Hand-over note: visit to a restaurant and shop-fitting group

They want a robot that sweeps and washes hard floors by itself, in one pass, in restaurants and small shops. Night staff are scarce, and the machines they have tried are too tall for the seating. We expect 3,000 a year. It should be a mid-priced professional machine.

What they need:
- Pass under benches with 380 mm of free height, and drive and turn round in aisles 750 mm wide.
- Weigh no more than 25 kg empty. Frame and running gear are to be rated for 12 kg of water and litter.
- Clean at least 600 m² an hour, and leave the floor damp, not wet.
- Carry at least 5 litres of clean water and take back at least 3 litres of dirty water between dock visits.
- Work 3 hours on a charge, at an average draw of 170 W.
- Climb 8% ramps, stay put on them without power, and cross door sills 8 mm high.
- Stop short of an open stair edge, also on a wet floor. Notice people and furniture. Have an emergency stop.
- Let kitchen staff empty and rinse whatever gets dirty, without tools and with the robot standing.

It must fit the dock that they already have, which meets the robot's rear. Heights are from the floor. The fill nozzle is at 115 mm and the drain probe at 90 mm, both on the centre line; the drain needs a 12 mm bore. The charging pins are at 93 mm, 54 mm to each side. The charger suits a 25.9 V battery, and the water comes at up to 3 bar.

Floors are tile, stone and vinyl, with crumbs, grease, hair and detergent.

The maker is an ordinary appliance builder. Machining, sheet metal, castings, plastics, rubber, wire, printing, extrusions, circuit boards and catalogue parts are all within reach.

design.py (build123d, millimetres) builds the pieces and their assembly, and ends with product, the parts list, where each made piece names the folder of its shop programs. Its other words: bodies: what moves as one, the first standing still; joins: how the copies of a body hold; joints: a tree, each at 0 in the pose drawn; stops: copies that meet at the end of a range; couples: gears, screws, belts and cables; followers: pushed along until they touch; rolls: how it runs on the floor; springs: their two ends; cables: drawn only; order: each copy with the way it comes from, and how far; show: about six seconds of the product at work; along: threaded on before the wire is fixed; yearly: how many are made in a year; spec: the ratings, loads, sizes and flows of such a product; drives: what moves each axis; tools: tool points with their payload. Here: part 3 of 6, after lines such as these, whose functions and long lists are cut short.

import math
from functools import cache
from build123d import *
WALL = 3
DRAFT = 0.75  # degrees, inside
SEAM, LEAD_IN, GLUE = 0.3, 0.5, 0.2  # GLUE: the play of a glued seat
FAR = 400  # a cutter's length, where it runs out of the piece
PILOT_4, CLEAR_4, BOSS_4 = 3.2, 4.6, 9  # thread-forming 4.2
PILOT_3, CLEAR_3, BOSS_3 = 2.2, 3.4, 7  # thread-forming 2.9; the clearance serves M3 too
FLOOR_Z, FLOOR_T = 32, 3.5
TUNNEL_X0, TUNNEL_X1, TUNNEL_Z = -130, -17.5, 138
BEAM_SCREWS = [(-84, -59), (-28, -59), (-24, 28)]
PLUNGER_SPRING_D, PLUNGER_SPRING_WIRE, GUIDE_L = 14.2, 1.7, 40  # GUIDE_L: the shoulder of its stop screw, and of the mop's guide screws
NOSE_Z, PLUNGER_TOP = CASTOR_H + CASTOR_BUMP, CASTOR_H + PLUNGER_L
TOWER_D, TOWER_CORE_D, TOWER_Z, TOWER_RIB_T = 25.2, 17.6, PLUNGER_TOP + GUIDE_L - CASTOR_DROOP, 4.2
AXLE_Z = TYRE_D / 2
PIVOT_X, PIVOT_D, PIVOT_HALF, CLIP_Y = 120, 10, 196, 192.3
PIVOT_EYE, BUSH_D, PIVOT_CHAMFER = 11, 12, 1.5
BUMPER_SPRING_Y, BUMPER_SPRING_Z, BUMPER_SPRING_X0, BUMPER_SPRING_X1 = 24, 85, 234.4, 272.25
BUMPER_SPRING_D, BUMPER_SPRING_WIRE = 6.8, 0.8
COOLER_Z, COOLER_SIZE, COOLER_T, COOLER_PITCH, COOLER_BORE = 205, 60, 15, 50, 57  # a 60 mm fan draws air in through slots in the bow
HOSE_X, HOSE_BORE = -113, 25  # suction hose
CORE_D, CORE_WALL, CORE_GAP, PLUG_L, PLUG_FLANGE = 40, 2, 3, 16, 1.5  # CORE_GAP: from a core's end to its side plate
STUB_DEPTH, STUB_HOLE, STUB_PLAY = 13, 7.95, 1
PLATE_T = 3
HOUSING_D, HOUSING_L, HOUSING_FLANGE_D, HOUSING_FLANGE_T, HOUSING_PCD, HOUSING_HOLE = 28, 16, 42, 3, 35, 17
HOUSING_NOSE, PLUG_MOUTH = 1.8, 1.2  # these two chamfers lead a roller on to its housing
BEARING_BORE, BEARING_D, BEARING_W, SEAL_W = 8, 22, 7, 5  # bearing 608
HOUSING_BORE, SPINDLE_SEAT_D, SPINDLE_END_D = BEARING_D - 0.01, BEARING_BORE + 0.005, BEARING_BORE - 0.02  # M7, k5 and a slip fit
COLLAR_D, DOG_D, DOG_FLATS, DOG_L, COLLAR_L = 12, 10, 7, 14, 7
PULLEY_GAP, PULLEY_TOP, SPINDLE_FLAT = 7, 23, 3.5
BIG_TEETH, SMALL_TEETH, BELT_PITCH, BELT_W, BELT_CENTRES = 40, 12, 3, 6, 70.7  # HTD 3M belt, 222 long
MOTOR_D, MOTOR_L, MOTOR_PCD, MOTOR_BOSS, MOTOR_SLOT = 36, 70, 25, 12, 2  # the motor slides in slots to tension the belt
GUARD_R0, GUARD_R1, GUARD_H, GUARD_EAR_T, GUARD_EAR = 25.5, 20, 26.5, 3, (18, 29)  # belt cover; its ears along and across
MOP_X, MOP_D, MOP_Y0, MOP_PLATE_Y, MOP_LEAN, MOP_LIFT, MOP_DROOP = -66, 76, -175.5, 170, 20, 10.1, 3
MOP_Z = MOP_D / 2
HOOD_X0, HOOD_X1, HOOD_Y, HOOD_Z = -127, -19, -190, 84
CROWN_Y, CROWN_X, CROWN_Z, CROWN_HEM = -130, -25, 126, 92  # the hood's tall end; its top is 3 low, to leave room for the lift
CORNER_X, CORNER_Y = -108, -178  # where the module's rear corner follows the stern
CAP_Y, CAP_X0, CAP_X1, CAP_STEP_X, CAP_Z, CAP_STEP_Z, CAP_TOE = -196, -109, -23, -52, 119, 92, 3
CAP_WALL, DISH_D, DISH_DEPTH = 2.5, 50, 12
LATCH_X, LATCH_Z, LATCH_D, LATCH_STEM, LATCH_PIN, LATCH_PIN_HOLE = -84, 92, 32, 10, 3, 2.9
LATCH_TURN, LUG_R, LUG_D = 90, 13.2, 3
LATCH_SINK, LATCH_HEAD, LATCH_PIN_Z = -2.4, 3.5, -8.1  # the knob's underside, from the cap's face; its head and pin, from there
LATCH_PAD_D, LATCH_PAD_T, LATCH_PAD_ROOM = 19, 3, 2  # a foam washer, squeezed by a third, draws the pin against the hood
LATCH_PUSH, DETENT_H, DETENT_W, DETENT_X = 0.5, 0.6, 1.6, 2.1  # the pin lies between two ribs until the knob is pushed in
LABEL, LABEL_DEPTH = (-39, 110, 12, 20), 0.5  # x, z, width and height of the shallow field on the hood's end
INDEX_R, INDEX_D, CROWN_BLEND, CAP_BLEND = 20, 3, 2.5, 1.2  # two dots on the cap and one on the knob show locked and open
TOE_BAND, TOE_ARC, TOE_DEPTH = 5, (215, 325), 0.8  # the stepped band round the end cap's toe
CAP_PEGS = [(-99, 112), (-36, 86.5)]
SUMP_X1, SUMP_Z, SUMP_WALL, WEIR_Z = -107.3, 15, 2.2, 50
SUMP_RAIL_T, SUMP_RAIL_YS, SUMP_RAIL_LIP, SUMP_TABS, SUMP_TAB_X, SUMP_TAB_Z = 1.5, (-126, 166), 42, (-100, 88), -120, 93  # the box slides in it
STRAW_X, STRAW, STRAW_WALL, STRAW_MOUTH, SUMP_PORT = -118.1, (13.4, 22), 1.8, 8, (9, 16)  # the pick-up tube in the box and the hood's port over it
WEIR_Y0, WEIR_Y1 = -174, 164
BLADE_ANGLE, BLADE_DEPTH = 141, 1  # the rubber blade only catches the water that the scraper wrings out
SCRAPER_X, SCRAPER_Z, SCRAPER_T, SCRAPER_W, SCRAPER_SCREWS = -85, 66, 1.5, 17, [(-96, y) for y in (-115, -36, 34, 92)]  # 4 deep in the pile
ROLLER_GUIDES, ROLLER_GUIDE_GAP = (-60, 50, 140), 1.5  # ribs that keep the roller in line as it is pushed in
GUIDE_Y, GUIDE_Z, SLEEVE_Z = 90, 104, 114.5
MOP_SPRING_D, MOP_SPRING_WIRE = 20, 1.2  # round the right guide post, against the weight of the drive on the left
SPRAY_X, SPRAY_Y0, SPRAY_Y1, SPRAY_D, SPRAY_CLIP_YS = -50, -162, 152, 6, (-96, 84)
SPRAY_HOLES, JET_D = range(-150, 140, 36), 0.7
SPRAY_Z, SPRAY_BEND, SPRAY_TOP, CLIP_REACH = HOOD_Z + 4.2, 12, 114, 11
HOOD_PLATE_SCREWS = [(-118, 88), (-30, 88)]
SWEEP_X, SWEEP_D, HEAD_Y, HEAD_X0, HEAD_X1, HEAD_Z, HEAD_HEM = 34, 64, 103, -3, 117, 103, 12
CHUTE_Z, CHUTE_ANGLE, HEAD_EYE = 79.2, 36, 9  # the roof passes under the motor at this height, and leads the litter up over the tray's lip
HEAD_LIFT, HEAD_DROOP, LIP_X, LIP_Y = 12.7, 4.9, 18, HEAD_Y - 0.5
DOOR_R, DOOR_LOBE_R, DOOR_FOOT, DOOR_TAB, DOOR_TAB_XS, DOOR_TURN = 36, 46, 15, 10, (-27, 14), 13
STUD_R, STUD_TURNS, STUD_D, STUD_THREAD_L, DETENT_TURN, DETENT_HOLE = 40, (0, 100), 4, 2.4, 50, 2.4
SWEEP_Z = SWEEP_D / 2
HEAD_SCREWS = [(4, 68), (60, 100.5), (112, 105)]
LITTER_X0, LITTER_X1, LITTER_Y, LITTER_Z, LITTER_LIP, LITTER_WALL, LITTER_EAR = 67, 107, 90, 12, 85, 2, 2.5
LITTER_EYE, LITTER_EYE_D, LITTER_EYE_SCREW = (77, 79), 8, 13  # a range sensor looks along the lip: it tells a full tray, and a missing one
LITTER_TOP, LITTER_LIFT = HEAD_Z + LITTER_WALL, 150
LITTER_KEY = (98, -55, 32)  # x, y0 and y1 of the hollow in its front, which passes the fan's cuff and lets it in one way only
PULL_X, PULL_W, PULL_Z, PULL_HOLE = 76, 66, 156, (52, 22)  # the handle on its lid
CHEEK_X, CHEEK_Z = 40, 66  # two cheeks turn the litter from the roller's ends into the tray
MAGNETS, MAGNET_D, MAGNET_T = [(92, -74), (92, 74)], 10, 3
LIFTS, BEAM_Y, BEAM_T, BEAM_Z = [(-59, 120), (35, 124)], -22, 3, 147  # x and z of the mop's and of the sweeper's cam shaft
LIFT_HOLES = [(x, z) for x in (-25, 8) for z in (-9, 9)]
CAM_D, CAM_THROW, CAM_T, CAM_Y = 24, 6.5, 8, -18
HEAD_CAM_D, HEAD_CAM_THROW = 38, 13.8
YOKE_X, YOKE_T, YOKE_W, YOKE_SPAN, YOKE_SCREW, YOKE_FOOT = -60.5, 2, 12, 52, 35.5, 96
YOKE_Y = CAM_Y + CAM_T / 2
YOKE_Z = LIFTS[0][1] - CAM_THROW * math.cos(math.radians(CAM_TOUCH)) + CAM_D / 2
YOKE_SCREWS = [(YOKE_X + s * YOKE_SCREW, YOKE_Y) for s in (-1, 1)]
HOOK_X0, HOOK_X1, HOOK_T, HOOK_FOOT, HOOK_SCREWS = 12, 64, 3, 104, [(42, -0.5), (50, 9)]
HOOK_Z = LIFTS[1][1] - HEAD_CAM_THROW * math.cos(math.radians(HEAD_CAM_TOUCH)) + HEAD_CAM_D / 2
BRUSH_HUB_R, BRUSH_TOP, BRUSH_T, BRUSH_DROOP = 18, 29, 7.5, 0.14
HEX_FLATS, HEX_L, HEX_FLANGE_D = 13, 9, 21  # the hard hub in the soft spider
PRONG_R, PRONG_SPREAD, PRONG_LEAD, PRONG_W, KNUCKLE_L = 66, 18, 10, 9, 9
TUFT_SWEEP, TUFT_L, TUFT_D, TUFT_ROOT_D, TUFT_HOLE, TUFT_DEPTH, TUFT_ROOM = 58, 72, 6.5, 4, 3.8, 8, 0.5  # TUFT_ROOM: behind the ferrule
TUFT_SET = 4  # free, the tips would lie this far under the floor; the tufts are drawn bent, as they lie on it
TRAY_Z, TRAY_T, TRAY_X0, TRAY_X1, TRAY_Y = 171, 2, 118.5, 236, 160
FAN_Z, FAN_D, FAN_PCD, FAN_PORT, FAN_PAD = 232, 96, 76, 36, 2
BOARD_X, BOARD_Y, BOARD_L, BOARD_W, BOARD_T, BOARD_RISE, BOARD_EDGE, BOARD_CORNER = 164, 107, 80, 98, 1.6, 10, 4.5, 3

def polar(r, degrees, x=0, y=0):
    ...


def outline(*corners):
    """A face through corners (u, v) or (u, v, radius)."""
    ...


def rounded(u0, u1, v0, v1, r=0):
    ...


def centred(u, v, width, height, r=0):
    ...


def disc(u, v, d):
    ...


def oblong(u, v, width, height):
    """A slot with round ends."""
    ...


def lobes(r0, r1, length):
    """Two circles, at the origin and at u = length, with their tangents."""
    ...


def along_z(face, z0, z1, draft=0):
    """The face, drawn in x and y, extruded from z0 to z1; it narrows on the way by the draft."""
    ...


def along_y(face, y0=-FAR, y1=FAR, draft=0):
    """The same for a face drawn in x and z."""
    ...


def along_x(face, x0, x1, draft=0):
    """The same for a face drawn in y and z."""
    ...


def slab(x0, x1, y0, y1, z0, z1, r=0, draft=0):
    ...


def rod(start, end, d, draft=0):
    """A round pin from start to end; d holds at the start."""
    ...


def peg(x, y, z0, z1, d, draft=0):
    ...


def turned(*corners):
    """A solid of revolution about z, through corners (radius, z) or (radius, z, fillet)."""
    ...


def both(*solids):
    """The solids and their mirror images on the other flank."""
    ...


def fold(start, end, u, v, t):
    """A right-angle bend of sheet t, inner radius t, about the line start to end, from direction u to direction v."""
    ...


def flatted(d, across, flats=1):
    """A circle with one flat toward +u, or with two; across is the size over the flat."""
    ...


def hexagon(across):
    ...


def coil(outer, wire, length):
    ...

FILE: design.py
def make_castor_spring():
    return coil(PLUNGER_SPRING_D, PLUNGER_SPRING_WIRE, TOWER_Z - FLOOR_T - PLUNGER_TOP)


def make_bumper_spring():
    return coil(BUMPER_SPRING_D, BUMPER_SPRING_WIRE, BUMPER_SPRING_X1 - BUMPER_SPRING_X0)

def make_mop_spring():
    return coil(MOP_SPRING_D, MOP_SPRING_WIRE, TUNNEL_Z - HOOD_Z)


# ================================================================ Roller drives, the same for mop and sweeper
# They are drawn about the roller's axis: z points outward from the side plate's inner face, x toward the motor.
def drive_frame(x, y, z, lean):
    return Plane((x, y, z), x_dir=(-math.sin(math.radians(lean)), 0, math.cos(math.radians(lean))), z_dir=(0, 1, 0)).location


MOP_DRIVE = drive_frame(MOP_X, MOP_PLATE_Y, MOP_Z, MOP_LEAN)
SWEEP_DRIVE = drive_frame(SWEEP_X, HEAD_Y, SWEEP_Z, 0)
SWEEP_IDLE = Plane((SWEEP_X, -HEAD_Y - PLATE_T, SWEEP_Z), x_dir=(0, 0, 1), z_dir=(0, -1, 0)).location
HOUSING_SCREWS = [polar(HOUSING_PCD / 2, 120 * k) for k in range(3)]
MOTOR_SCREWS = [polar(MOTOR_PCD / 2, 45 + 90 * k, BELT_CENTRES) for k in range(4)]
GUARD_SCREWS = [(GUARD_EAR[0], s * GUARD_EAR[1]) for s in (-1, 1)]
SHOULDER_Z = PLATE_T - 2 * BEARING_W  # where the spindle's collar meets the inner bearing
PLUG_Z = SHOULDER_Z - COLLAR_L
PLUG_CUP = -PLUG_Z - CORE_GAP
STUB_SHOULDER = PLATE_T - BEARING_W - PLUG_Z - STUB_PLAY
STUB_TOP = STUB_SHOULDER + STUB_PLAY + BEARING_W + 1


def plate_holes(driven):
    """The holes of a side plate: the housing's pilot and M3 threads, and those of motor and belt cover."""
    holes = [disc(0, 0, HOUSING_D + 0.3)] + [disc(*p, 3) for p in HOUSING_SCREWS]
    if driven:
        holes += [oblong(x, y, d + MOTOR_SLOT, d) for x, y, d in [(BELT_CENTRES, 0, MOTOR_BOSS + 0.3)] + [(*p, CLEAR_3) for p in MOTOR_SCREWS]]
        holes += [disc(*p, 3) for p in GUARD_SCREWS]
    return [along_z(hole, 0, PLATE_T) for hole in holes]


def make_bearing_housing():
    r, bore, top = HOUSING_D / 2, HOUSING_BORE / 2, PLATE_T + HOUSING_FLANGE_T
    with BuildPart() as housing:
        add(turned((bore + LEAD_IN, -HOUSING_L), (r - HOUSING_NOSE, -HOUSING_L), (r, HOUSING_NOSE - HOUSING_L), (r, PLATE_T), (HOUSING_FLANGE_D / 2, PLATE_T), (HOUSING_FLANGE_D / 2, top),
                   (HOUSING_HOLE / 2, top), (HOUSING_HOLE / 2, PLATE_T), (bore, PLATE_T), (bore, LEAD_IN - HOUSING_L)))
        add([peg(*p, PLATE_T, top, CLEAR_3) for p in HOUSING_SCREWS], mode=Mode.SUBTRACT)
    return housing.part


def make_spindle():
    seat, r, end = SPINDLE_SEAT_D / 2, SPINDLE_END_D / 2, PLUG_Z - DOG_L
    with BuildPart() as spindle:
        add(turned((0, end), (DOG_D / 2 - 1, end), (DOG_D / 2, end + 1), (DOG_D / 2, PLUG_Z), (COLLAR_D / 2, PLUG_Z), (COLLAR_D / 2, SHOULDER_Z),
                   (seat, SHOULDER_Z), (seat, PLATE_T), (r, PLATE_T + 1), (r, PULLEY_TOP - LEAD_IN), (r - LEAD_IN, PULLEY_TOP), (0, PULLEY_TOP)))
        add([slab(s * DOG_FLATS / 2, s * DOG_D, -DOG_D, DOG_D, end, PLUG_Z) for s in (-1, 1)], mode=Mode.SUBTRACT)
        add(slab(SPINDLE_FLAT, DOG_D, -DOG_D, DOG_D, PULLEY_GAP, PULLEY_TOP), mode=Mode.SUBTRACT)  # for the pulley's set screw
    return spindle.part


def plug(socket):
    """An end plug for a roller's core: a flanged cup round the bearing housing. The face of its hub lies on z = 0."""
    r, top = CORE_D / 2 - CORE_WALL - GLUE / 2, PLUG_CUP + PLUG_FLANGE
    with BuildPart() as body:
        add(turned((0, 0), (7.5, 0), (7.8, 2.5 - PLUG_L), (r - 2.6, 2.5 - PLUG_L), (r - 2.2, top - PLUG_MOUTH), (r - 2.2 + PLUG_MOUTH, top), (CORE_D / 2, top),
                   (CORE_D / 2, PLUG_CUP), (r, PLUG_CUP), (r - 0.28, 1 - PLUG_L), (r - 0.8, -PLUG_L), (0, -PLUG_L)))
        add([Rot(0, 0, turn) * slab(-r + 1, r - 1, -1, 1, 1 - PLUG_L, -1, 0, 1) for turn in (45, 135)])
        add(socket, mode=Mode.SUBTRACT)
    return body.part


def make_drive_plug():
    return plug(along_z(flatted(DOG_D + 0.35, DOG_FLATS + 0.35, 2), 0, -PLUG_L, 0.55))


def make_idle_plug():
    return plug(peg(0, 0, 0, -PLUG_L, STUB_HOLE))


def make_idle_stub():
    """Its knurled shank is pressed into the idle plug; its journal slips into the bearing."""
    shank, r = BEARING_BORE / 2, SPINDLE_END_D / 2
    with BuildPart() as stub:
        add(turned((0, -STUB_DEPTH), (shank - LEAD_IN, -STUB_DEPTH), (shank, LEAD_IN - STUB_DEPTH), (shank, 0), (COLLAR_D / 2, 0), (COLLAR_D / 2, STUB_SHOULDER),
                   (r, STUB_SHOULDER), (r, STUB_TOP - 1), (r - 1, STUB_TOP), (0, STUB_TOP)))
    return stub.part


def tube(outer, bore, length):
    return coil(outer, (outer - bore) / 2, length)


MOP_L, SWEEP_L = MOP_PLATE_Y - CORE_GAP - MOP_Y0, 2 * (HEAD_Y - CORE_GAP) + PLATE_T


def make_mop_core():
    return tube(CORE_D, CORE_D - 2 * CORE_WALL, MOP_L)


def make_sweeper_core():
    return tube(CORE_D, CORE_D - 2 * CORE_WALL, SWEEP_L)


def belt_cover_room():
    return along_z(lobes(GUARD_R0 - 2.2, GUARD_R1 - 2.2, BELT_CENTRES), PLATE_T, GUARD_H - 2.2, 1)


def make_belt_cover():
    with BuildPart() as cover:
        add(along_z(lobes(GUARD_R0, GUARD_R1, BELT_CENTRES), PLATE_T, GUARD_H, 1))
        fillet(cover.faces().sort_by(Axis.Z)[-1].edges(), 2)
        add(slab(GUARD_EAR[0] - 5.5, GUARD_EAR[0] + 5.5, -GUARD_EAR[1] - 5, GUARD_EAR[1] + 5, PLATE_T, PLATE_T + GUARD_EAR_T, 5, 1))
        add([belt_cover_room(), *[peg(*p, PLATE_T + GUARD_EAR_T, PLATE_T, CLEAR_3) for p in GUARD_SCREWS]], mode=Mode.SUBTRACT)
    return cover.part


# ================================================================ Mop module
def mop_corner(inset, z0, z1):
    """Cuts the module's rear corner back to the curve of the stern."""
    run = (HOOD_X0 - CORNER_X, CORNER_Y - HOOD_Y)
    a, b = [(CORNER_X + k * run[0] + 0.55 * inset, HOOD_Y + k * run[1] + 0.85 * inset) for k in (-0.6, 1.6)]
    return along_z(outline(a, b, (b[0] - 20, a[1] - 20)), z1, z0, DRAFT)


@cache
def hood_room():
    under = HOOD_Z - WALL
    crown = outline((HOOD_X0 + 2.8, under - 5), (HOOD_X0 + 3.4, CROWN_Z - WALL, 13), (CROWN_X - 3.4, CROWN_Z - WALL, 7), (CROWN_X - 3, CROWN_HEM + 2),
                    (HOOD_X1 - 3.6, CROWN_HEM + 2), (HOOD_X1 - 3.3, under - 5))
    with BuildPart() as room:
        add(along_y(crown) & slab(-FAR, FAR, HOOD_Y + 2.6, CROWN_Y + 0.3, under - 5, CROWN_Z, 0, DRAFT))
        add(mop_corner(WALL, under - 6, CROWN_Z + 1), mode=Mode.SUBTRACT)
        ribs = [slab(x - DETENT_W / 2, x + DETENT_W / 2, HOOD_Y, HOOD_Y + 6, under - 5, CROWN_Z, 0, -0.55) for x in (LATCH_X - DETENT_X, LATCH_X + DETENT_X)]
        add([rib - slab(-FAR, FAR, HOOD_Y + 2.6 + DETENT_H, 0, under - 5, CROWN_Z, 0, DRAFT) for rib in ribs], mode=Mode.SUBTRACT)
        add(along_y(outline((-FAR, -20), (-FAR, under), (HOOD_X1 - 3.4, under), (HOOD_X1 - 2.6, 28), (FAR, 28), (FAR, -20))))
        add(slab(-FAR, FAR, -FAR, CROWN_Y - 19, 0, under, 0, DRAFT))
        add(slab(-FAR, CORNER_X + 0.2, -FAR, CROWN_Y + 0.2, under - 2, CROWN_HEM, 0, 1))
        add(slab(SPRAY_X - 5, SPRAY_X + 5, CROWN_Y - 2, CROWN_Y + 3.3, under - 2, SPRAY_Z + 5, 0, DRAFT))  # the spray bar runs on into the crown
    return room.part


def roller_guide(y):
    """A rib on the hood's front wall; it slopes toward the end from which the roller comes."""
    root, tip = HOOD_X1 - 1.5, MOP_X + MOP_D / 2 + ROLLER_GUIDE_GAP
    return along_z(outline((root, y - 5), (root, y + 1.6), (tip - 0.7, y + 1.6), (tip - 0.7, y - 1.2)), HOOD_Z - 2, 28, 0.55)


def hood_end_holes():
    """The latch's keyhole, the holes for the end cap's pegs, and the shallow field beside the cap."""
    y0, y1 = HOOD_Y - 5, HOOD_Y + 5
    return [rod((LATCH_X, y0, LATCH_Z), (LATCH_X, y1, LATCH_Z), LATCH_STEM + 0.4), along_y(centred(LATCH_X, LATCH_Z, 21, LATCH_PIN + 0.6, 1), y0, y1),
            *[rod((x, y0, z), (x, y1, z), 5.2) for x, z in CAP_PEGS], along_y(centred(*LABEL, 1.5), y0, HOOD_Y + LABEL_DEPTH)]


def side_boss(x, z, y0, y1, foot):
    """A boss that lies along y on top of a wall."""
    return along_y(outline((x - 3.7, foot), (x + 3.7, foot), (x + 3.5, z + 3.5, 3), (x - 3.5, z + 3.5, 3)), y0, y1) & slab(-FAR, FAR, *sorted((y1, y0 + math.copysign(FAR, y0))), foot, z + 4, 0, 1)


def side_pilots(screws, y):
    return [rod((x, y, z), (x, y - math.copysign(12, y), z), PILOT_3) for x, z in screws]


def make_mop_hood():
    under = HOOD_Z - WALL
    crown = outline((HOOD_X0 - 0.1, under - 2), (HOOD_X0 + 0.4, CROWN_Z, 16), (CROWN_X - 0.4, CROWN_Z, 10), (CROWN_X, CROWN_HEM + 5),
                    (HOOD_X1 - 0.6, CROWN_HEM + 5, 2), (HOOD_X1 - 0.4, under - 2))
    low = outline((HOOD_X0, under - 2), (HOOD_X0, HOOD_Z), (HOOD_X1 - 0.4, HOOD_Z, 3), (HOOD_X1 + 0.4, 26), (HOOD_X1 - 20, 26))
    clips = [(SPRAY_X + CLIP_REACH, y) for y in SPRAY_CLIP_YS]
    with BuildPart() as hood:
        add(along_y(crown, HOOD_Y, 0) & slab(-FAR, FAR, -FAR, CROWN_Y + 3.3, under - 2, CROWN_Z + 1, 0, DRAFT))
        add(mop_corner(0, under - 6, CROWN_Z + 1), mode=Mode.SUBTRACT)
        fillet(hood.edges().filter_by(lambda e: e.bounding_box().min.Z > CROWN_HEM + 8 and e.bounding_box().max.Y < CORNER_Y + 1), CROWN_BLEND)
        add(along_y(low, CROWN_Y - 21, MOP_PLATE_Y))
        add(hood_room(), mode=Mode.SUBTRACT)
        add([peg(HOSE_X, 0, HOOD_Z - 1, HOOD_Z + 16, HOSE_BORE + 0.4, DRAFT), *map(roller_guide, ROLLER_GUIDES)])
        add([peg(HOSE_X, 0, HOOD_Z + 17, HOOD_Z, HOSE_BORE - 4, DRAFT), along_z(oblong(STRAW_X + 0.5, 0, *SUMP_PORT), under, HOOD_Z)], mode=Mode.SUBTRACT)
        add(both(peg(MOP_X, GUIDE_Y, HOOD_Z - 1, GUIDE_Z, 13.5, DRAFT)))
        add(both(peg(MOP_X, GUIDE_Y, GUIDE_Z, GUIDE_Z - 12, 7), peg(MOP_X, GUIDE_Y, GUIDE_Z - 12, HOOD_Z, 7, 2)), mode=Mode.SUBTRACT)  # for M6 inserts
        add([peg(*p, HOOD_Z - 1, YOKE_FOOT, BOSS_3 + 0.4, 1) for p in YOKE_SCREWS])
        add([peg(*p, HOOD_Z, YOKE_FOOT, PILOT_3) for p in YOKE_SCREWS], mode=Mode.SUBTRACT)
        add([peg(*p, under + 1, under - 9, BOSS_4, 1) for p in clips])
        add([peg(*p, under - 9, HOOD_Z, PILOT_4) for p in clips], mode=Mode.SUBTRACT)
        add([side_boss(x, z, MOP_PLATE_Y, MOP_PLATE_Y - 14, HOOD_Z - 1) for x, z in HOOD_PLATE_SCREWS])
        bosses = [(SUMP_TAB_X, y) for y in SUMP_TABS] + SCRAPER_SCREWS
        add([peg(*p, HOOD_Z - 1, SUMP_TAB_Z, BOSS_3 + 0.3, 1) for p in bosses])
        add([peg(*p, SUMP_TAB_Z, under, PILOT_3 + 0.35, 0.55) for p in bosses], mode=Mode.SUBTRACT)
        add([peg(SPRAY_X, y, under, HOOD_Z, 5) for y in SPRAY_HOLES if y > CROWN_Y], mode=Mode.SUBTRACT)
        add(hood_end_holes() + side_pilots(HOOD_PLATE_SCREWS, MOP_PLATE_Y), mode=Mode.SUBTRACT)
    return hood.part


def sump_body(inset, top):
    ease = (top - HOOD_Z + WALL) * math.tan(math.radians(DRAFT)) - inset
    plan = outline((HOOD_X0 - ease, MOP_PLATE_Y - 0.3 + ease), (HOOD_X0 - ease, CORNER_Y - 0.55 * ease), (SUMP_X1 + ease, HOOD_Y - 1.8 * ease), (SUMP_X1 + ease, MOP_PLATE_Y - 0.3 + ease))
    return along_z(plan, top, SUMP_Z + inset, DRAFT)


def straw_outside(grow=0):
    return along_z(centred(STRAW_X, 0, *(size + 2 * grow for size in STRAW), 2 + grow), HOOD_Z - WALL + SEAM, SUMP_Z + SUMP_WALL, DRAFT)


@cache
def sump_room():
    """The trough, with four ribs that grip the pick-up tube, the weir on which the blade sits and the step under the hood."""
    under = HOOD_Z - WALL
    with BuildPart() as room:
        add(sump_body(SUMP_WALL, CROWN_HEM + 2))
        ribs = both(*[slab(x0, x1, STRAW[1] / 2 - 4, STRAW[1] / 2 + 1, SUMP_Z, WEIR_Z - 8, 0, 0.55) for x0, x1 in ((HOOD_X0, STRAW_X - 3.2), (STRAW_X + 3.2, SUMP_X1))])
        add([(rib & sump_body(1, CROWN_HEM)) - straw_outside(-0.15) for rib in ribs], mode=Mode.SUBTRACT)
        add(slab(SUMP_X1 - 6, FAR, WEIR_Y0, WEIR_Y1, under + 1, WEIR_Z, 0, 1))
        add(slab(-FAR, FAR, CROWN_Y - 0.3, FAR, CROWN_HEM + 2, under, 0, 1))
        add(slab(CORNER_X - 2, FAR, -FAR, FAR, CROWN_HEM + 2, under - 0.2, 0, 1))
        add(slab(-FAR, FAR, -FAR, FAR, CROWN_HEM - SEAM, FAR))
    return room.part


def make_sewage_box():
    """With the end cap off, it slides out to the right, with its blade and its pick-up tube."""
    with BuildPart() as box:
        add(sump_body(0, CROWN_HEM))
        add(sump_room(), mode=Mode.SUBTRACT)
    return box.part


def straw_bore():
    width, length = (size - 2 * STRAW_WALL for size in STRAW)
    return along_z(centred(STRAW_X, 0, width, length, 3), HOOD_Z - WALL + SEAM, SUMP_Z + SUMP_WALL, DRAFT)


def make_pickup_tube():
    """It stands on the box's floor, open to both sides at its foot; its soft top seals under the hood's port."""
    floor, half = SUMP_Z + SUMP_WALL, STRAW[0] / 2 - STRAW_WALL - 1
    with BuildPart() as straw:
        add(straw_outside())
        add([straw_bore(), slab(STRAW_X - half, STRAW_X + half, -FAR, FAR, floor, floor + STRAW_MOUTH, 0, 1)], mode=Mode.SUBTRACT)
    return straw.part


def make_box_rail():
    t, (y0, y1) = SUMP_RAIL_T, SUMP_RAIL_YS
    back, front, knee = HOOD_X0 - 0.4, SUMP_X1 + 0.4, SUMP_Z + t
    with BuildPart() as rail:
        add(slab(back + t, front - t, y0, y1, SUMP_Z - t, SUMP_Z))
        add([fold((x, y0, knee), (x, y1, knee), (way, 0, 0), (0, 0, -1), t) for x, way in ((back + t, -1), (front - t, 1))])
        add(along_x(outline((y0, knee), (y1, knee), (y1, SUMP_RAIL_LIP, 4), (y0, SUMP_RAIL_LIP, 4)), front, front + t))
        tabs = [corner for y in SUMP_TABS[::-1] for corner in ((y + 16, SUMP_RAIL_LIP, 4), (y + 8, HOOD_Z, 6), (y + 8, SUMP_TAB_Z - t), (y - 8, SUMP_TAB_Z - t), (y - 8, HOOD_Z, 6), (y - 16, SUMP_RAIL_LIP, 4))]
        add(along_x(outline((y0, knee), (y1, knee), (y1, SUMP_RAIL_LIP, 4), *tabs, (y0, SUMP_RAIL_LIP, 2)), back - t, back))
        for y in SUMP_TABS:
            add(fold((back + t, y - 8, SUMP_TAB_Z - t), (back + t, y + 8, SUMP_TAB_Z - t), (-1, 0, 0), (0, 0, 1), t))
            add(along_z(outline((back + t, y - 8), (SUMP_TAB_X + 5, y - 8, 2), (SUMP_TAB_X + 5, y + 8, 2), (back + t, y + 8)), SUMP_TAB_Z, SUMP_TAB_Z + t))
            add(peg(SUMP_TAB_X, y, SUMP_TAB_Z, SUMP_TAB_Z + t, CLEAR_3), mode=Mode.SUBTRACT)
    return rail.part


def make_scraper():
    """A stiff angle under the hood; the pile passes it on the way from the floor to the jets."""
    t, under, y0, y1 = SCRAPER_T, HOOD_Z - WALL, WEIR_Y0 + 1, WEIR_Y1 - 1
    heel, knee = SCRAPER_X - 2 * t, under - 2 * t
    with BuildPart() as scraper:
        add(along_z(outline((heel, y0), (heel, y1), (SCRAPER_X - SCRAPER_W, y1, 3), (SCRAPER_X - SCRAPER_W, y0, 3)), under - t, under))
        add(fold((heel, y0, knee), (heel, y1, knee), (1, 0, 0), (0, 0, 1), t))
        add(along_x(outline((y0, knee), (y1, knee), (y1, SCRAPER_Z, 5), (y0, SCRAPER_Z, 5)), SCRAPER_X - t, SCRAPER_X))
        add([peg(*p, under - t, under, CLEAR_3) for p in SCRAPER_SCREWS], mode=Mode.SUBTRACT)
    return scraper.part


def blade_section():
    """The wiper blade across y: a channel that grips the weir, and a lip that trails on the rising pile."""
    front = SUMP_X1 - (HOOD_Z - WALL - WEIR_Z) * math.tan(math.radians(DRAFT)) - 0.1
    back, tip = front - SUMP_WALL + 0.2, polar(MOP_D / 2 - BLADE_DEPTH, BLADE_ANGLE, MOP_X, MOP_Z)
    return [(front + 1.5, WEIR_Z - 6), (front + 1.5, WEIR_Z + 1), (tip[0], tip[1] - 0.6), (tip[0] - 1, tip[1] + 0.8), (back - 1.5, WEIR_Z + 1.2),
            (back - 1.5, WEIR_Z - 6), (back, WEIR_Z - 6), (back, WEIR_Z), (front, WEIR_Z), (front, WEIR_Z - 6)]


def make_wiper_blade():
    with BuildPart() as blade:
        add(along_y(outline(*blade_section()), WEIR_Y0 + 1, WEIR_Y1 - 1))
    return blade.part


def cap_plan(inset):
    x0, x1, toe = CAP_X0 + inset, CAP_X1 - inset, (CAP_X1 - CAP_X0) / 2 - inset - 0.5
    r = 3 - inset
    return outline((x0, CAP_TOE + inset, toe), (x1, CAP_TOE + inset, toe), (x1, CAP_STEP_Z - inset, r), (CAP_STEP_X - inset, CAP_STEP_Z - inset, 1 + inset),
                   (CAP_STEP_X - inset, CAP_Z - inset, r), (x0, CAP_Z - inset, r))


def on_cap(x, z):
    """The frame on the end cap's face whose z points out of the robot."""
    return Plane((x, CAP_Y, z), x_dir=(1, 0, 0), z_dir=(0, -1, 0)).location


def cap_dish(grow):
    r = DISH_D / 2 + grow
    return on_cap(MOP_X, MOP_Z) * turned((0, 1), (r + 1.5, 1), (r - 1, -1.5 - 0.4 * grow), (r - 1.6, -DISH_DEPTH - grow, 1 + grow), (0, -DISH_DEPTH - grow))


def make_end_cap():
    depth, floor = HOOD_Y - CAP_Y, -DISH_DEPTH - CAP_WALL
    axis, latch = on_cap(MOP_X, MOP_Z), on_cap(LATCH_X, LATCH_Z)
    with BuildPart() as cap:
        add(along_y(cap_plan(0), HOOD_Y, CAP_Y, 2))
        fillet(cap.faces().sort_by(Axis.Y)[0].edges(), CAP_BLEND)
        add([latch * peg(*polar(INDEX_R, turn), 0, -LABEL_DEPTH, INDEX_D) for turn in (90, 90 + LATCH_TURN)], mode=Mode.SUBTRACT)
        add(along_y(cap_plan(CAP_WALL), HOOD_Y, CAP_Y + CAP_WALL, 2), mode=Mode.SUBTRACT)
        add(cap_dish(CAP_WALL) & slab(-FAR, FAR, CAP_Y + 1, 0, 0, FAR))
        add(latch * peg(0, 0, -1, -depth, LATCH_D + 6.5, 2))
        add([cap_dish(0), latch * peg(0, 0, 0, -WALL, LATCH_D + 1.5, 3), latch * peg(0, 0, 0, -depth, LATCH_STEM + 0.3)], mode=Mode.SUBTRACT)
        add(latch * peg(0, 0, 0, LATCH_SINK - LATCH_PAD_ROOM, LATCH_PAD_D + 0.6, 2), mode=Mode.SUBTRACT)
        toe = (CAP_X1 - CAP_X0) / 2
        with BuildSketch(Plane(on_cap(CAP_X0 + toe, CAP_TOE + toe))):
            Circle(toe + 2)
            Circle(toe - TOE_BAND, mode=Mode.SUBTRACT)
            add(outline((0, 0), polar(3 * toe, TOE_ARC[0]), polar(3 * toe, TOE_ARC[1])), mode=Mode.INTERSECT)
        extrude(amount=-TOE_DEPTH, mode=Mode.SUBTRACT)
        with BuildSketch(Plane(latch)):  # the slot that ends the knob's quarter turn
            SlotArc(Edge.make_circle(LUG_R, start_angle=180.7 - LATCH_TURN, end_angle=179.3), LUG_D + 0.4)
        extrude(amount=-depth, mode=Mode.SUBTRACT)
        add(axis * turned((0, -DISH_DEPTH - 1), (9, -DISH_DEPTH - 1), (8.7, -DISH_DEPTH + 6, 1), (0, -DISH_DEPTH + 6)))
        add(axis * peg(0, 0, floor + 1, floor - BEARING_W, BEARING_D + 5.4, 1))  # seat for a 608
        add([axis * peg(0, 0, floor - BEARING_W, floor, BEARING_D + GLUE + 0.15, 0.55), axis * peg(0, 0, floor, -DISH_DEPTH + 3.5, 13.5, 2)], mode=Mode.SUBTRACT)
        add([on_cap(x, z) * peg(0, 0, -1, -depth - 3.5, 4.95, 0.6) for x, z in CAP_PEGS])
        add([on_cap(x, z) * peg(0, 0, -CAP_WALL, -depth - 4, 2) for x, z in CAP_PEGS], mode=Mode.SUBTRACT)
    return cap.part


def make_latch_knob():
    with BuildPart() as knob:
        add(turned((0, LATCH_HEAD), (LATCH_D / 2 - 0.8, LATCH_HEAD), (LATCH_D / 2, LATCH_HEAD - 0.8), (LATCH_D / 2, 0), (LATCH_STEM / 2, 0),
                   (LATCH_STEM / 2 - 0.15, LATCH_PIN_Z - 4), (2.2, LATCH_PIN_Z - 4), (2, 0), (0, 0)))
        add([peg(0, 0, LATCH_HEAD, 1.7, LATCH_D - 5, 5) & slab(s * 2, s * LATCH_D, -LATCH_D, LATCH_D, 0, 5) for s in (-1, 1)], mode=Mode.SUBTRACT)  # finger hollows
        add(peg(0, LATCH_D / 2 - 5, LATCH_HEAD, LATCH_HEAD - LABEL_DEPTH, INDEX_D - 0.6), mode=Mode.SUBTRACT)
        add(peg(0, LUG_R, 0, -3, LUG_D))
        add(rod((0, -LATCH_D, LATCH_PIN_Z), (0, LATCH_D, LATCH_PIN_Z), LATCH_PIN_HOLE), mode=Mode.SUBTRACT)
    return knob.part


def make_latch_washer():
    with BuildPart() as washer:
        with BuildSketch():
            Circle(LATCH_PAD_D / 2)
            Circle(LATCH_STEM / 2 + 0.25, mode=Mode.SUBTRACT)
        extrude(amount=LATCH_PAD_T)
    return washer.part


def make_mop_plate():
    x0, x1, top = HOOD_X0, HOOD_X1, CROWN_Z - 2
    edge = outline((x0, SUMP_Z, 4), (MOP_X - 24, 9, 8), (MOP_X + 20, 9, 8), (x1, 30, 4), (x1, 96, 4), (MOP_X + 14, 96, 4), (MOP_X - 6, top, 10), (MOP_X - 42, top, 10), (x0, 96, 4))
    with BuildPart() as plate:
        add(along_y(edge, MOP_PLATE_Y, MOP_PLATE_Y + PLATE_T))
        add([MOP_DRIVE * hole for hole in plate_holes(True)], mode=Mode.SUBTRACT)
        add([rod((x, MOP_PLATE_Y, z), (x, FAR, z), CLEAR_3) for x, z in HOOD_PLATE_SCREWS], mode=Mode.SUBTRACT)
    return plate.part


def make_spray_bar():
    with BuildPart() as bar:
        with BuildLine() as path:
            FilletPolyline((SPRAY_X, SPRAY_Y0, SPRAY_Z), (SPRAY_X, SPRAY_Y1, SPRAY_Z), (SPRAY_X, SPRAY_Y1, SPRAY_TOP), radius=SPRAY_BEND)
        with BuildSketch(Plane((SPRAY_X, SPRAY_Y0, SPRAY_Z), z_dir=(0, 1, 0))):
            Circle(SPRAY_D / 2)
            Circle(SPRAY_D / 2 - 1, mode=Mode.SUBTRACT)
        sweep(path=path.line)
        add([peg(SPRAY_X, y, SPRAY_Z, HOOD_Z, JET_D) for y in SPRAY_HOLES], mode=Mode.SUBTRACT)
    return bar.part


# ================================================================ Sweeping head
def chute_z(x, inset=0):
    slope = math.radians(CHUTE_ANGLE)
    return CHUTE_Z + (x - SWEEP_X) * math.tan(slope) - inset / math.cos(slope)


def head_section(inset, foot):
    rear, top = HEAD_X0 + 0.3 + inset, HEAD_Z - inset
    crest = SWEEP_X + (top - chute_z(SWEEP_X, inset)) / math.tan(math.radians(CHUTE_ANGLE))
    return outline((HEAD_X0 - 0.3 + inset, foot), (rear, chute_z(rear, inset), 34 - inset), (crest, top), (HEAD_X1 - 0.4 - inset, top, 4 - inset), (HEAD_X1 + 0.7 - inset, foot))


@cache
def head_room():
    with BuildPart() as room:
        add(along_y(head_section(WALL, 10)))
        add(along_y(outline((-FAR, -20), (-FAR, HEAD_HEM), (SWEEP_X, HEAD_HEM), (LITTER_X0, AXLE_Z + 8), (FAR, AXLE_Z + 8), (FAR, -20))))
    return room.part


def head_end_holes(side):
    """The pilot holes in one end, and two core holes under the rear boss."""
    x, z = HEAD_SCREWS[0]
    return side_pilots([*HEAD_SCREWS, (x, z - 5), (x - 0.6, z - 10)], side * HEAD_Y)


def litter_plan(grow, ear=0):
    x0, x1, half, key = LITTER_X0 - grow, LITTER_X1 + grow, LITTER_Y + ear + grow, LITTER_KEY[0] + grow
    y0, y1, convex, concave = LITTER_KEY[1] + grow, LITTER_KEY[2] - grow, 3.8 + grow, 3.5 - grow
    return outline((x0, -half, convex), (x1, -half, convex), (x1, y0, convex), (key, y0, concave), (key, y1, concave), (x1, y1, convex), (x1, half, convex), (x0, half, convex))


def make_head_housing():
    mouth, under = LITTER_Y - 6, HEAD_Z - WALL
    cheek = outline((CHEEK_X, HEAD_Y - 3), (LITTER_X0 - 1.5, mouth - 1), (LITTER_X0 - 1.5, mouth + 2.5), (CHEEK_X + 3.2, HEAD_Y - 2))
    with BuildPart() as housing:
        add(along_y(head_section(0, 10), -HEAD_Y, HEAD_Y))
        add(both(*[side_boss(x, z, HEAD_Y, HEAD_Y - 14, min(z, chute_z(x)) - 11) & slab(-FAR, HEAD_X1 - 1, -FAR, FAR, 0, FAR) for x, z in HEAD_SCREWS]))
        add([peg(x, y, chute_z(x) - 4, HOOK_FOOT, BOSS_3 + 0.6, DRAFT) for x, y in HOOK_SCREWS])
        add(slab(LITTER_X0 - 2.7, LITTER_X0 - 0.5, -mouth - 2, mouth + 2, under, LITTER_TOP - SEAM, 0, 1))  # it closes the gap under the tray's lid
        add(head_room(), mode=Mode.SUBTRACT)
        add(both(along_z(cheek, under + 0.5, CHEEK_Z, 0.55) & along_y(head_section(1.5, 10))))
        add([along_z(litter_plan(0.5), HEAD_Z + 0.5, LITTER_LIP, 0.55), *[peg(x, y, HOOK_FOOT, chute_z(x) - 6, PILOT_3 + 0.2, 0.55) for x, y in HOOK_SCREWS]], mode=Mode.SUBTRACT)
        add(both(*head_end_holes(1)), mode=Mode.SUBTRACT)
    return housing.part


def lip_section():
    """The sweeper's lip across y: a channel on the housing's rear hem, and a ramp from the floor up behind the bristles."""
    back, front, top = HEAD_X0 - 0.3, HEAD_X0 - 0.2 + WALL, HEAD_HEM + 7
    return [(back - 1.5, top), (back - 1.5, HEAD_HEM - 2.5), (LIP_X - 0.6, 0.2), (LIP_X, 1.3), (front + 1.5, HEAD_HEM - 1.5), (front + 1.5, top),
            (front, top), (front, HEAD_HEM), (back, HEAD_HEM), (back, top)]


def make_sweeper_lip():
    with BuildPart() as lip:
        add(along_y(outline(*lip_section()), -LIP_Y, LIP_Y))
    return lip.part


def head_plate(side, rear, holes):
    """A side plate of the head; rear gives its corners from the top round the rear to the lower edge."""
    edge = outline(*rear, (PIVOT_X + HEAD_EYE, AXLE_Z - PIVOT_EYE, 10.5), (PIVOT_X + HEAD_EYE, AXLE_Z + 2, 8), (HEAD_X1 - 0.5, HEAD_Z + 7, 5))
    with BuildPart() as plate:
        add(along_y(edge, side * HEAD_Y, side * (HEAD_Y + PLATE_T)))
        add([rod((x, 0, z), (x, side * FAR, z), d) for x, z, d in [(*p, CLEAR_3) for p in HEAD_SCREWS] + [(PIVOT_X, AXLE_Z, BUSH_D)]], mode=Mode.SUBTRACT)
        add(holes, mode=Mode.SUBTRACT)
    return plate.part


def make_head_drive_plate():
    rear = [(SWEEP_X + 26, HEAD_Z + 7, 4), (SWEEP_X + 20, 124, 12), (SWEEP_X - 20, 124, 14), (HEAD_X0, 89, 6), (HEAD_X0, 10, 14), (SWEEP_X + 22, 10, 8), (LITTER_X0 + 3, AXLE_Z - PIVOT_EYE, 6)]
    return head_plate(1, rear, [SWEEP_DRIVE * hole for hole in plate_holes(True)])


def round_the_roller(r, turn):
    return polar(r, turn, SWEEP_X, SWEEP_Z)


STUDS, DETENT = [round_the_roller(STUD_R, turn) for turn in STUD_TURNS], round_the_roller(STUD_R, DETENT_TURN)
LITTER_SENSOR_SCREW = (LITTER_EYE[0], LITTER_EYE[1] + LITTER_EYE_SCREW)


def make_head_idle_plate():
    """Open below, so that the roller comes out with its door."""
    low = SWEEP_Z - 7
    rear = [(LITTER_X0 - 4, HEAD_Z + 7, 6), (HEAD_X0, 73, 6), (HEAD_X0, AXLE_Z + 2, 3), (SWEEP_X, AXLE_Z + 2), (SWEEP_X, low), (STUDS[0][0] + 6, low, 5), (STUDS[0][0] + 16, AXLE_Z - PIVOT_EYE, 5)]
    holes = [(SWEEP_X, SWEEP_Z, SWEEP_D + 3), (*DETENT, DETENT_HOLE), (*LITTER_EYE, LITTER_EYE_D)] + [(*p, 3) for p in [*STUDS, LITTER_SENSOR_SCREW]]
    return head_plate(-1, rear, [along_y(disc(*hole)) for hole in holes])


def make_roller_door():
    """It carries the sweeper's idle bearing. A thumb on its front tab turns it off the studs, and one on its rear tab locks it."""
    t, face, first, second = PLATE_T, -HEAD_Y - 2 * PLATE_T, *STUD_TURNS
    with BuildSketch() as ears:
        Circle(DOOR_LOBE_R)
        add([outline((0, 0), *[polar(2 * DOOR_LOBE_R, turn) for turn in span]) for span in ((first - 5, DETENT_TURN + 9), (second - 5, second + 12))], mode=Mode.INTERSECT)
    with BuildSketch() as plan:
        Circle(DOOR_R)
        add(ears.sketch)
        fillet(plan.vertices().filter_by(lambda v: math.hypot(v.X, v.Y) > DOOR_R + 1), 0.8)
        for turn in STUD_TURNS:
            SlotArc(Edge.make_circle(STUD_R, start_angle=turn - DOOR_TURN, end_angle=turn), STUD_D + 0.3, mode=Mode.SUBTRACT)
        add(rounded(-FAR, FAR, DOOR_FOOT - SWEEP_Z, FAR), mode=Mode.INTERSECT)
    with BuildPart() as door:
        add(along_y(Pos(SWEEP_X, SWEEP_Z) * plan.face(), face + t, face))
        for x in DOOR_TAB_XS:
            x0, x1 = SWEEP_X + x, SWEEP_X + x + 13
            add(fold((x0, face - t, DOOR_FOOT), (x1, face - t, DOOR_FOOT), (0, 1, 0), (0, 0, -1), t))
            add(along_z(outline((x0, face - t), (x1, face - t), (x1, face - DOOR_TAB, 3), (x0, face - DOOR_TAB, 3)), DOOR_FOOT - 2 * t, DOOR_FOOT - t))
        add([SWEEP_IDLE * hole for hole in plate_holes(False)] + [along_y(disc(*DETENT, 4))], mode=Mode.SUBTRACT)
    return door.part


@cache
def litter_room():
    with BuildPart() as room:
        add(along_z(litter_plan(-LITTER_WALL), LITTER_TOP, LITTER_Z + LITTER_WALL, DRAFT))
        add(slab(0, LITTER_X0 + 6, 6 - LITTER_Y, LITTER_Y - 6, LITTER_TOP, LITTER_LIP, 0, 1))
        add([peg(*p, LITTER_Z, LITTER_TOP, MAGNET_D + 6.5, 0.55) for p in MAGNETS], mode=Mode.SUBTRACT)
    return room.part

def litter_eye():
    """The sensor's window, in the tray's right end."""
    return rod((LITTER_EYE[0], -FAR, LITTER_EYE[1]), (LITTER_EYE[0], 3 - LITTER_Y, LITTER_EYE[1]), LITTER_EYE_D)


def make_litter_tray():  # 0.34 litres up to its lip
    """It hangs by two ears in the housing's roof, and is lifted out through the deck, under the recovery tank."""
    with BuildPart() as tray:
        add([along_z(litter_plan(0), LITTER_TOP, LITTER_Z, DRAFT), along_z(litter_plan(0, LITTER_EAR), HEAD_Z, LITTER_TOP)])
        add(litter_room(), mode=Mode.SUBTRACT)
        add([litter_eye(), *[peg(*p, LITTER_Z, LITTER_TOP - MAGNET_T - 2, MAGNET_D + 2.5, 0.55) for p in MAGNETS]], mode=Mode.SUBTRACT)
        add([peg(*p, LITTER_TOP - MAGNET_T, LITTER_TOP, MAGNET_D + GLUE) for p in MAGNETS], mode=Mode.SUBTRACT)
    return tray.part


def finger_hole():
    return along_x(oblong(0, PULL_Z - 6 - PULL_HOLE[1] / 2, *PULL_HOLE), FAR, PULL_X - 3)


def make_tray_lid():
    top, inside = LITTER_TOP + LITTER_WALL, LITTER_WALL + SEAM
    blade = outline((-PULL_W / 2 - 1, top - 1), (PULL_W / 2 + 1, top - 1), (PULL_W / 2, PULL_Z, 12), (-PULL_W / 2, PULL_Z, 12))
    with BuildPart() as lid:
        add(along_z(litter_plan(0, LITTER_EAR), LITTER_TOP, top))
        add(along_x(blade, LITTER_X0, LITTER_X1) & slab(PULL_X - 1.9, PULL_X + 1.9, -FAR, FAR, top - 1, PULL_Z + 1, 0, 0.55))
        add([peg(*p, top - 1, LITTER_TOP + MAGNET_T + 2, MAGNET_D + 4.5, 1) for p in MAGNETS])
        # three low ribs locate it in the tray
        add(slab(LITTER_X0 + inside, LITTER_X0 + inside + 1.6, inside + 1 - LITTER_Y, LITTER_Y - inside - 1, LITTER_TOP, LITTER_TOP - 3))
        add(both(slab(LITTER_X1 - inside - 1.6, LITTER_X1 - inside, LITTER_Y - 20, LITTER_Y - inside - 1, LITTER_TOP, LITTER_TOP - 3)))
        add([finger_hole(), *[peg(*p, LITTER_TOP, LITTER_TOP + MAGNET_T, MAGNET_D + GLUE) for p in MAGNETS]], mode=Mode.SUBTRACT)
    return lid.part


# ================================================================ Lifts
def lift_frame(x, z):
    """On a lift motor's face: z along its shaft, x forward."""
    return Plane((x, BEAM_Y - BEAM_T, z), x_dir=(1, 0, 0), z_dir=(0, 1, 0)).location


def make_lift_beam():
    t, knee = BEAM_T, BEAM_Z - BEAM_T
    edge_y, far_y, (x, y) = BEAM_Y - 2 * t, BEAM_SCREWS[0][1] - 7, BEAM_SCREWS[-1]
    rear, front = LIFTS[0][0] - 36, LIFTS[1][0] + 20
    tongue = [(x + 20, edge_y, 2), (x + 20, y + 7, 4), (x - 7, y + 7, 4), (x - 7, y - 7, 4), (x + 6, y - 7, 3), (x + 6, edge_y, 2)]
    with BuildPart() as beam:
        add(along_z(outline((rear, edge_y, 3), (rear, far_y, 4), (front, far_y, 4), (front, edge_y, 3), *tongue), BEAM_Z, BEAM_Z + t))
        for x, z in LIFTS:
            add(fold((x - 32, edge_y, knee), (x + 16, edge_y, knee), (0, 1, 0), (0, 0, 1), t))
            add(along_y(outline((x - 32, knee), (x - 32, z - 17, 4), (x + 16, z - 17, 4), (x + 16, knee)), BEAM_Y - t, BEAM_Y))
        add([peg(*p, BEAM_Z, BEAM_Z + t, CLEAR_4) for p in BEAM_SCREWS], mode=Mode.SUBTRACT)
        add([lift_frame(*lift) * peg(u, v, 0, t, d) for lift in LIFTS for u, v, d in [(0, 0, 11)] + [(*p, CLEAR_3) for p in LIFT_HOLES]], mode=Mode.SUBTRACT)
    return beam.part


CAM_MAGNET_R, MAGNET_WALL = 11, 1


def d_bore():
    """It slips on a gear motor's 6 mm shaft with one flat."""
    return flatted(6.15, 5.65)


def make_lift_cam():
    """About the motor's shaft; the throw points along x."""
    with BuildPart() as cam:
        with BuildSketch():
            with Locations((CAM_THROW, 0)):
                Circle(CAM_D / 2)
            add([d_bore(), *[Pos(CAM_THROW - 1, s * 6.5) * lobes(2.8, 1.4, 6) for s in (-1, 1)]], mode=Mode.SUBTRACT)
        extrude(amount=CAM_T)
        add(peg(CAM_MAGNET_R, 0, CAM_T, MAGNET_WALL, 6 + GLUE + 0.15, 0.55), mode=Mode.SUBTRACT)
    return cam.part


def make_head_cam():
    """The sweeper's cam: a rim, a hub and three spokes. It rises on its rear side, so that its friction helps to lift the head."""
    with BuildSketch() as windows:
        with Locations((HEAD_CAM_THROW, 0)):
            Circle(HEAD_CAM_D / 2 - WALL)
        with Locations((0, 0), (CAM_MAGNET_R, 0)):
            Circle(5.6, mode=Mode.SUBTRACT)
        with Locations(*[Location((CAM_MAGNET_R, 0), turn) for turn in (-70, 0, 70)]):
            Rectangle(HEAD_CAM_D, 2.6, align=(Align.MIN, Align.CENTER), mode=Mode.SUBTRACT)
        fillet(windows.vertices(), 1)
    with BuildPart() as cam:
        with BuildSketch():
            with Locations((HEAD_CAM_THROW, 0)):
                Circle(HEAD_CAM_D / 2)
            add([d_bore(), windows.sketch], mode=Mode.SUBTRACT)
        extrude(amount=CAM_T)
        add(peg(CAM_MAGNET_R, 0, CAM_T, MAGNET_WALL, 6 + GLUE + 0.15, 0.55), mode=Mode.SUBTRACT)
    return cam.part


def make_head_hook():
    """Its flange lies on the sweeper's cam; its foot stands beside the cam, so that the head can ride up over a bump."""
    t, heel, y0, y1 = HOOK_T, HOOK_X1 - 2 * HOOK_T, YOKE_Y - YOKE_W / 2, YOKE_Y + YOKE_W / 2
    low, high, toe, foot_y0, foot_y1 = HOOK_FOOT + 2 * t, HOOK_Z - t, HOOK_SCREWS[0][0] - 6, HOOK_SCREWS[0][1] - 6, HOOK_SCREWS[1][1] + 6
    upright = outline((foot_y0, low), (foot_y1, low), (foot_y1, low + 8, 4), (y1, high - 4, 4), (y1, high), (y0, high), (y0, low + 10, 4), (foot_y0, low + 4, 3))
    with BuildPart() as hook:
        add(along_x(upright, HOOK_X1 - t, HOOK_X1))
        add([fold((heel, y0, high), (heel, y1, high), (1, 0, 0), (0, 0, 1), t), fold((heel, foot_y0, low), (heel, foot_y1, low), (1, 0, 0), (0, 0, -1), t)])
        add(along_z(outline((heel, y0), (heel, y1), (HOOK_X0, y1, 3), (HOOK_X0, y0, 3)), HOOK_Z, HOOK_Z + t))
        add(along_z(outline((heel, foot_y0), (heel, foot_y1), (toe, foot_y1, 4), (toe, foot_y0, 4)), HOOK_FOOT, HOOK_FOOT + t))
        add([peg(*p, HOOK_FOOT, HOOK_FOOT + t, CLEAR_3) for p in HOOK_SCREWS], mode=Mode.SUBTRACT)
    return hook.part


def make_lift_yoke():
    t, w, half, rise = YOKE_T, YOKE_W / 2, YOKE_SPAN / 2, YOKE_Z - YOKE_FOOT
    with BuildPart() as yoke:
        add(slab(0, half - t, -w, w, rise, rise + t))
        add(fold((half - t, -w, rise - t), (half - t, w, rise - t), (1, 0, 0), (0, 0, 1), t))
        add(slab(half, half + t, -w, w, 2 * t, rise - t))
        add(fold((half + 2 * t, -w, 2 * t), (half + 2 * t, w, 2 * t), (-1, 0, 0), (0, 0, -1), t))
        add(along_z(outline((half + 2 * t, -w), (YOKE_SCREW + 5, -w, 2), (YOKE_SCREW + 5, w, 2), (half + 2 * t, w)), 0, t))
        add(peg(YOKE_SCREW, 0, 0, t, CLEAR_3), mode=Mode.SUBTRACT)
        mirror(about=Plane.YZ)
    return yoke.part


# ================================================================ Side brushes
def brush_top(r):
    return BRUSH_TOP - max(r - BRUSH_HUB_R, 0) * BRUSH_DROOP


def prongs():
    """The turn of each prong about the hub: two arms of three. The second arm is."""
    return [arm + k * PRONG_SPREAD for arm in (0, 180) for k in (-1, 0, 1)]


TUFT_ROOT = polar(KNUCKLE_L + PRONG_W / 2 - TUFT_DEPTH, -TUFT_SWEEP, *polar(PRONG_R, PRONG_LEAD))  # of the middle prong
TUFT_Z = brush_top(math.hypot(*TUFT_ROOT)) - BRUSH_T / 2 + 1
TUFT_DIP = math.asin((TUFT_Z + TUFT_SET - TUFT_D / 2) / TUFT_L)


def tuft_lines(hand):
    """The root of each tuft and the direction of its hole; hand is 1 on the right brush and -1 on the left."""
    lines = []
    for turn in prongs():
        root, (u, v) = Vector(*TUFT_ROOT).rotate(Axis.Z, turn), polar(math.cos(TUFT_DIP), turn - TUFT_SWEEP)
        lines.append((Vector(root.X, hand * root.Y, TUFT_Z), Vector(u, hand * v, -math.sin(TUFT_DIP))))
    return lines


def under_brush():
    reach = 2 * PRONG_R
    return turned((0, 0), (reach, 0), (reach, brush_top(reach) - BRUSH_T), (BRUSH_HUB_R, BRUSH_TOP - BRUSH_T), (0, BRUSH_TOP - BRUSH_T))


def spider_blank():
    """The right spider as moulded, before the tufts' holes are drilled."""
    reach, w = 2 * PRONG_R, PRONG_W / 2
    with BuildSketch() as plan:
        Circle(BRUSH_HUB_R - 3)
        for turn in prongs():
            with Locations(Location((0, 0), turn + PRONG_LEAD)):
                add(lobes(w + 3.5, w + 0.2, PRONG_R))
            with Locations(Location(polar(PRONG_R, turn + PRONG_LEAD), turn - TUFT_SWEEP)):
                add(lobes(w + 0.1, w, KNUCKLE_L))
        fillet([v for v in plan.vertices() if 20 < math.hypot(v.X, v.Y) < PRONG_R - 12], 1)
        add(hexagon(HEX_FLATS - 0.4), mode=Mode.SUBTRACT)
    with BuildPart() as spider:
        add(along_z(plan.face(), 0, BRUSH_TOP + 1) & turned((0, 0), (reach, 0), (reach, brush_top(reach)), (BRUSH_HUB_R, BRUSH_TOP), (0, BRUSH_TOP)))
        add(under_brush(), mode=Mode.SUBTRACT)
    return spider.part


def make_brush_hub():
    """Its top lies on z = 0."""
    with BuildPart() as hub:
        add([along_z(hexagon(HEX_FLATS), -BRUSH_T, 0, 0.55), peg(0, 0, -HEX_L, -BRUSH_T, HEX_FLANGE_D)])
        add(along_z(d_bore(), -HEX_L, 0), mode=Mode.SUBTRACT)
    return hub.part


def make_brush_spider_right():
    with BuildPart() as spider:
        add(spider_blank())
        add([rod(root - way * TUFT_ROOM, root + way * (TUFT_DEPTH + 3), TUFT_HOLE) for root, way in tuft_lines(1)], mode=Mode.SUBTRACT)
    return spider.part


def make_brush_spider_left():
    with BuildPart() as spider:
        add(make_brush_spider_right())
        mirror(about=Plane.XZ, mode=Mode.REPLACE)
    return spider.part


# ================================================================ Electronics tray and boards
BOARD_HOLES = [(x * (BOARD_L / 2 - BOARD_EDGE), y * (BOARD_W / 2 - BOARD_EDGE)) for x in (-1, 1) for y in (-1, 1)]
STANDOFFS = [(BOARD_X + x, s * BOARD_Y + y) for s in (-1, 1) for x, y in BOARD_HOLES]
BOARD_Z = TRAY_Z + BOARD_RISE
POWER_SOCKETS = {"left wheel": (-19, 42), "right wheel": (0, 42), "mop motor": (19, 42), "sweeper motor": (-26, 28), "charge plus": (2.5, 30), "charge minus": (-2.5, 30),
                 "battery": (24, 29), "gauge": (-11.5, 29), "left brake": (-34, 13), "right brake": (-34, 2), "fan": (28, -27), "computer supply": (13, -21),
                 "link out": (17, -42), "stop": (-5, -42), "power button": (-16, -42)}
CONTROL_ROWS = {-43: ["right range", "left range", "right rear cliff", "left rear cliff", "right flank cliff", "left flank cliff"],
                -35: ["light", "mop cam", "litter", "sweeper cam", "right barrier", "left barrier"],
                -27: ["pump", "water valve", "mop lift", "sweeper lift", "left brush", "right brush"],
                35: ["clean level", "dirty level", "start button", "left laser", "right laser", "computer"]}
CONTROL_SOCKETS = {name: (10.4 * (k - (len(row) - 1) / 2), v) for v, row in CONTROL_ROWS.items() for k, name in enumerate(row)}
CONTROL_SOCKETS |= {"link in": (16, 43.5), "right ranger": (-20, 43.5), "left ranger": (-8, 43.5), "cooler": (31, 26)}
FAN_SCREWS = [polar(FAN_PCD / 2, 90 + 120 * k, 0, FAN_Z) for k in range(3)]
COOLER_HOLES = [(y * COOLER_PITCH / 2, z * COOLER_PITCH / 2) for y in (-1, 1) for z in (-1, 1)]
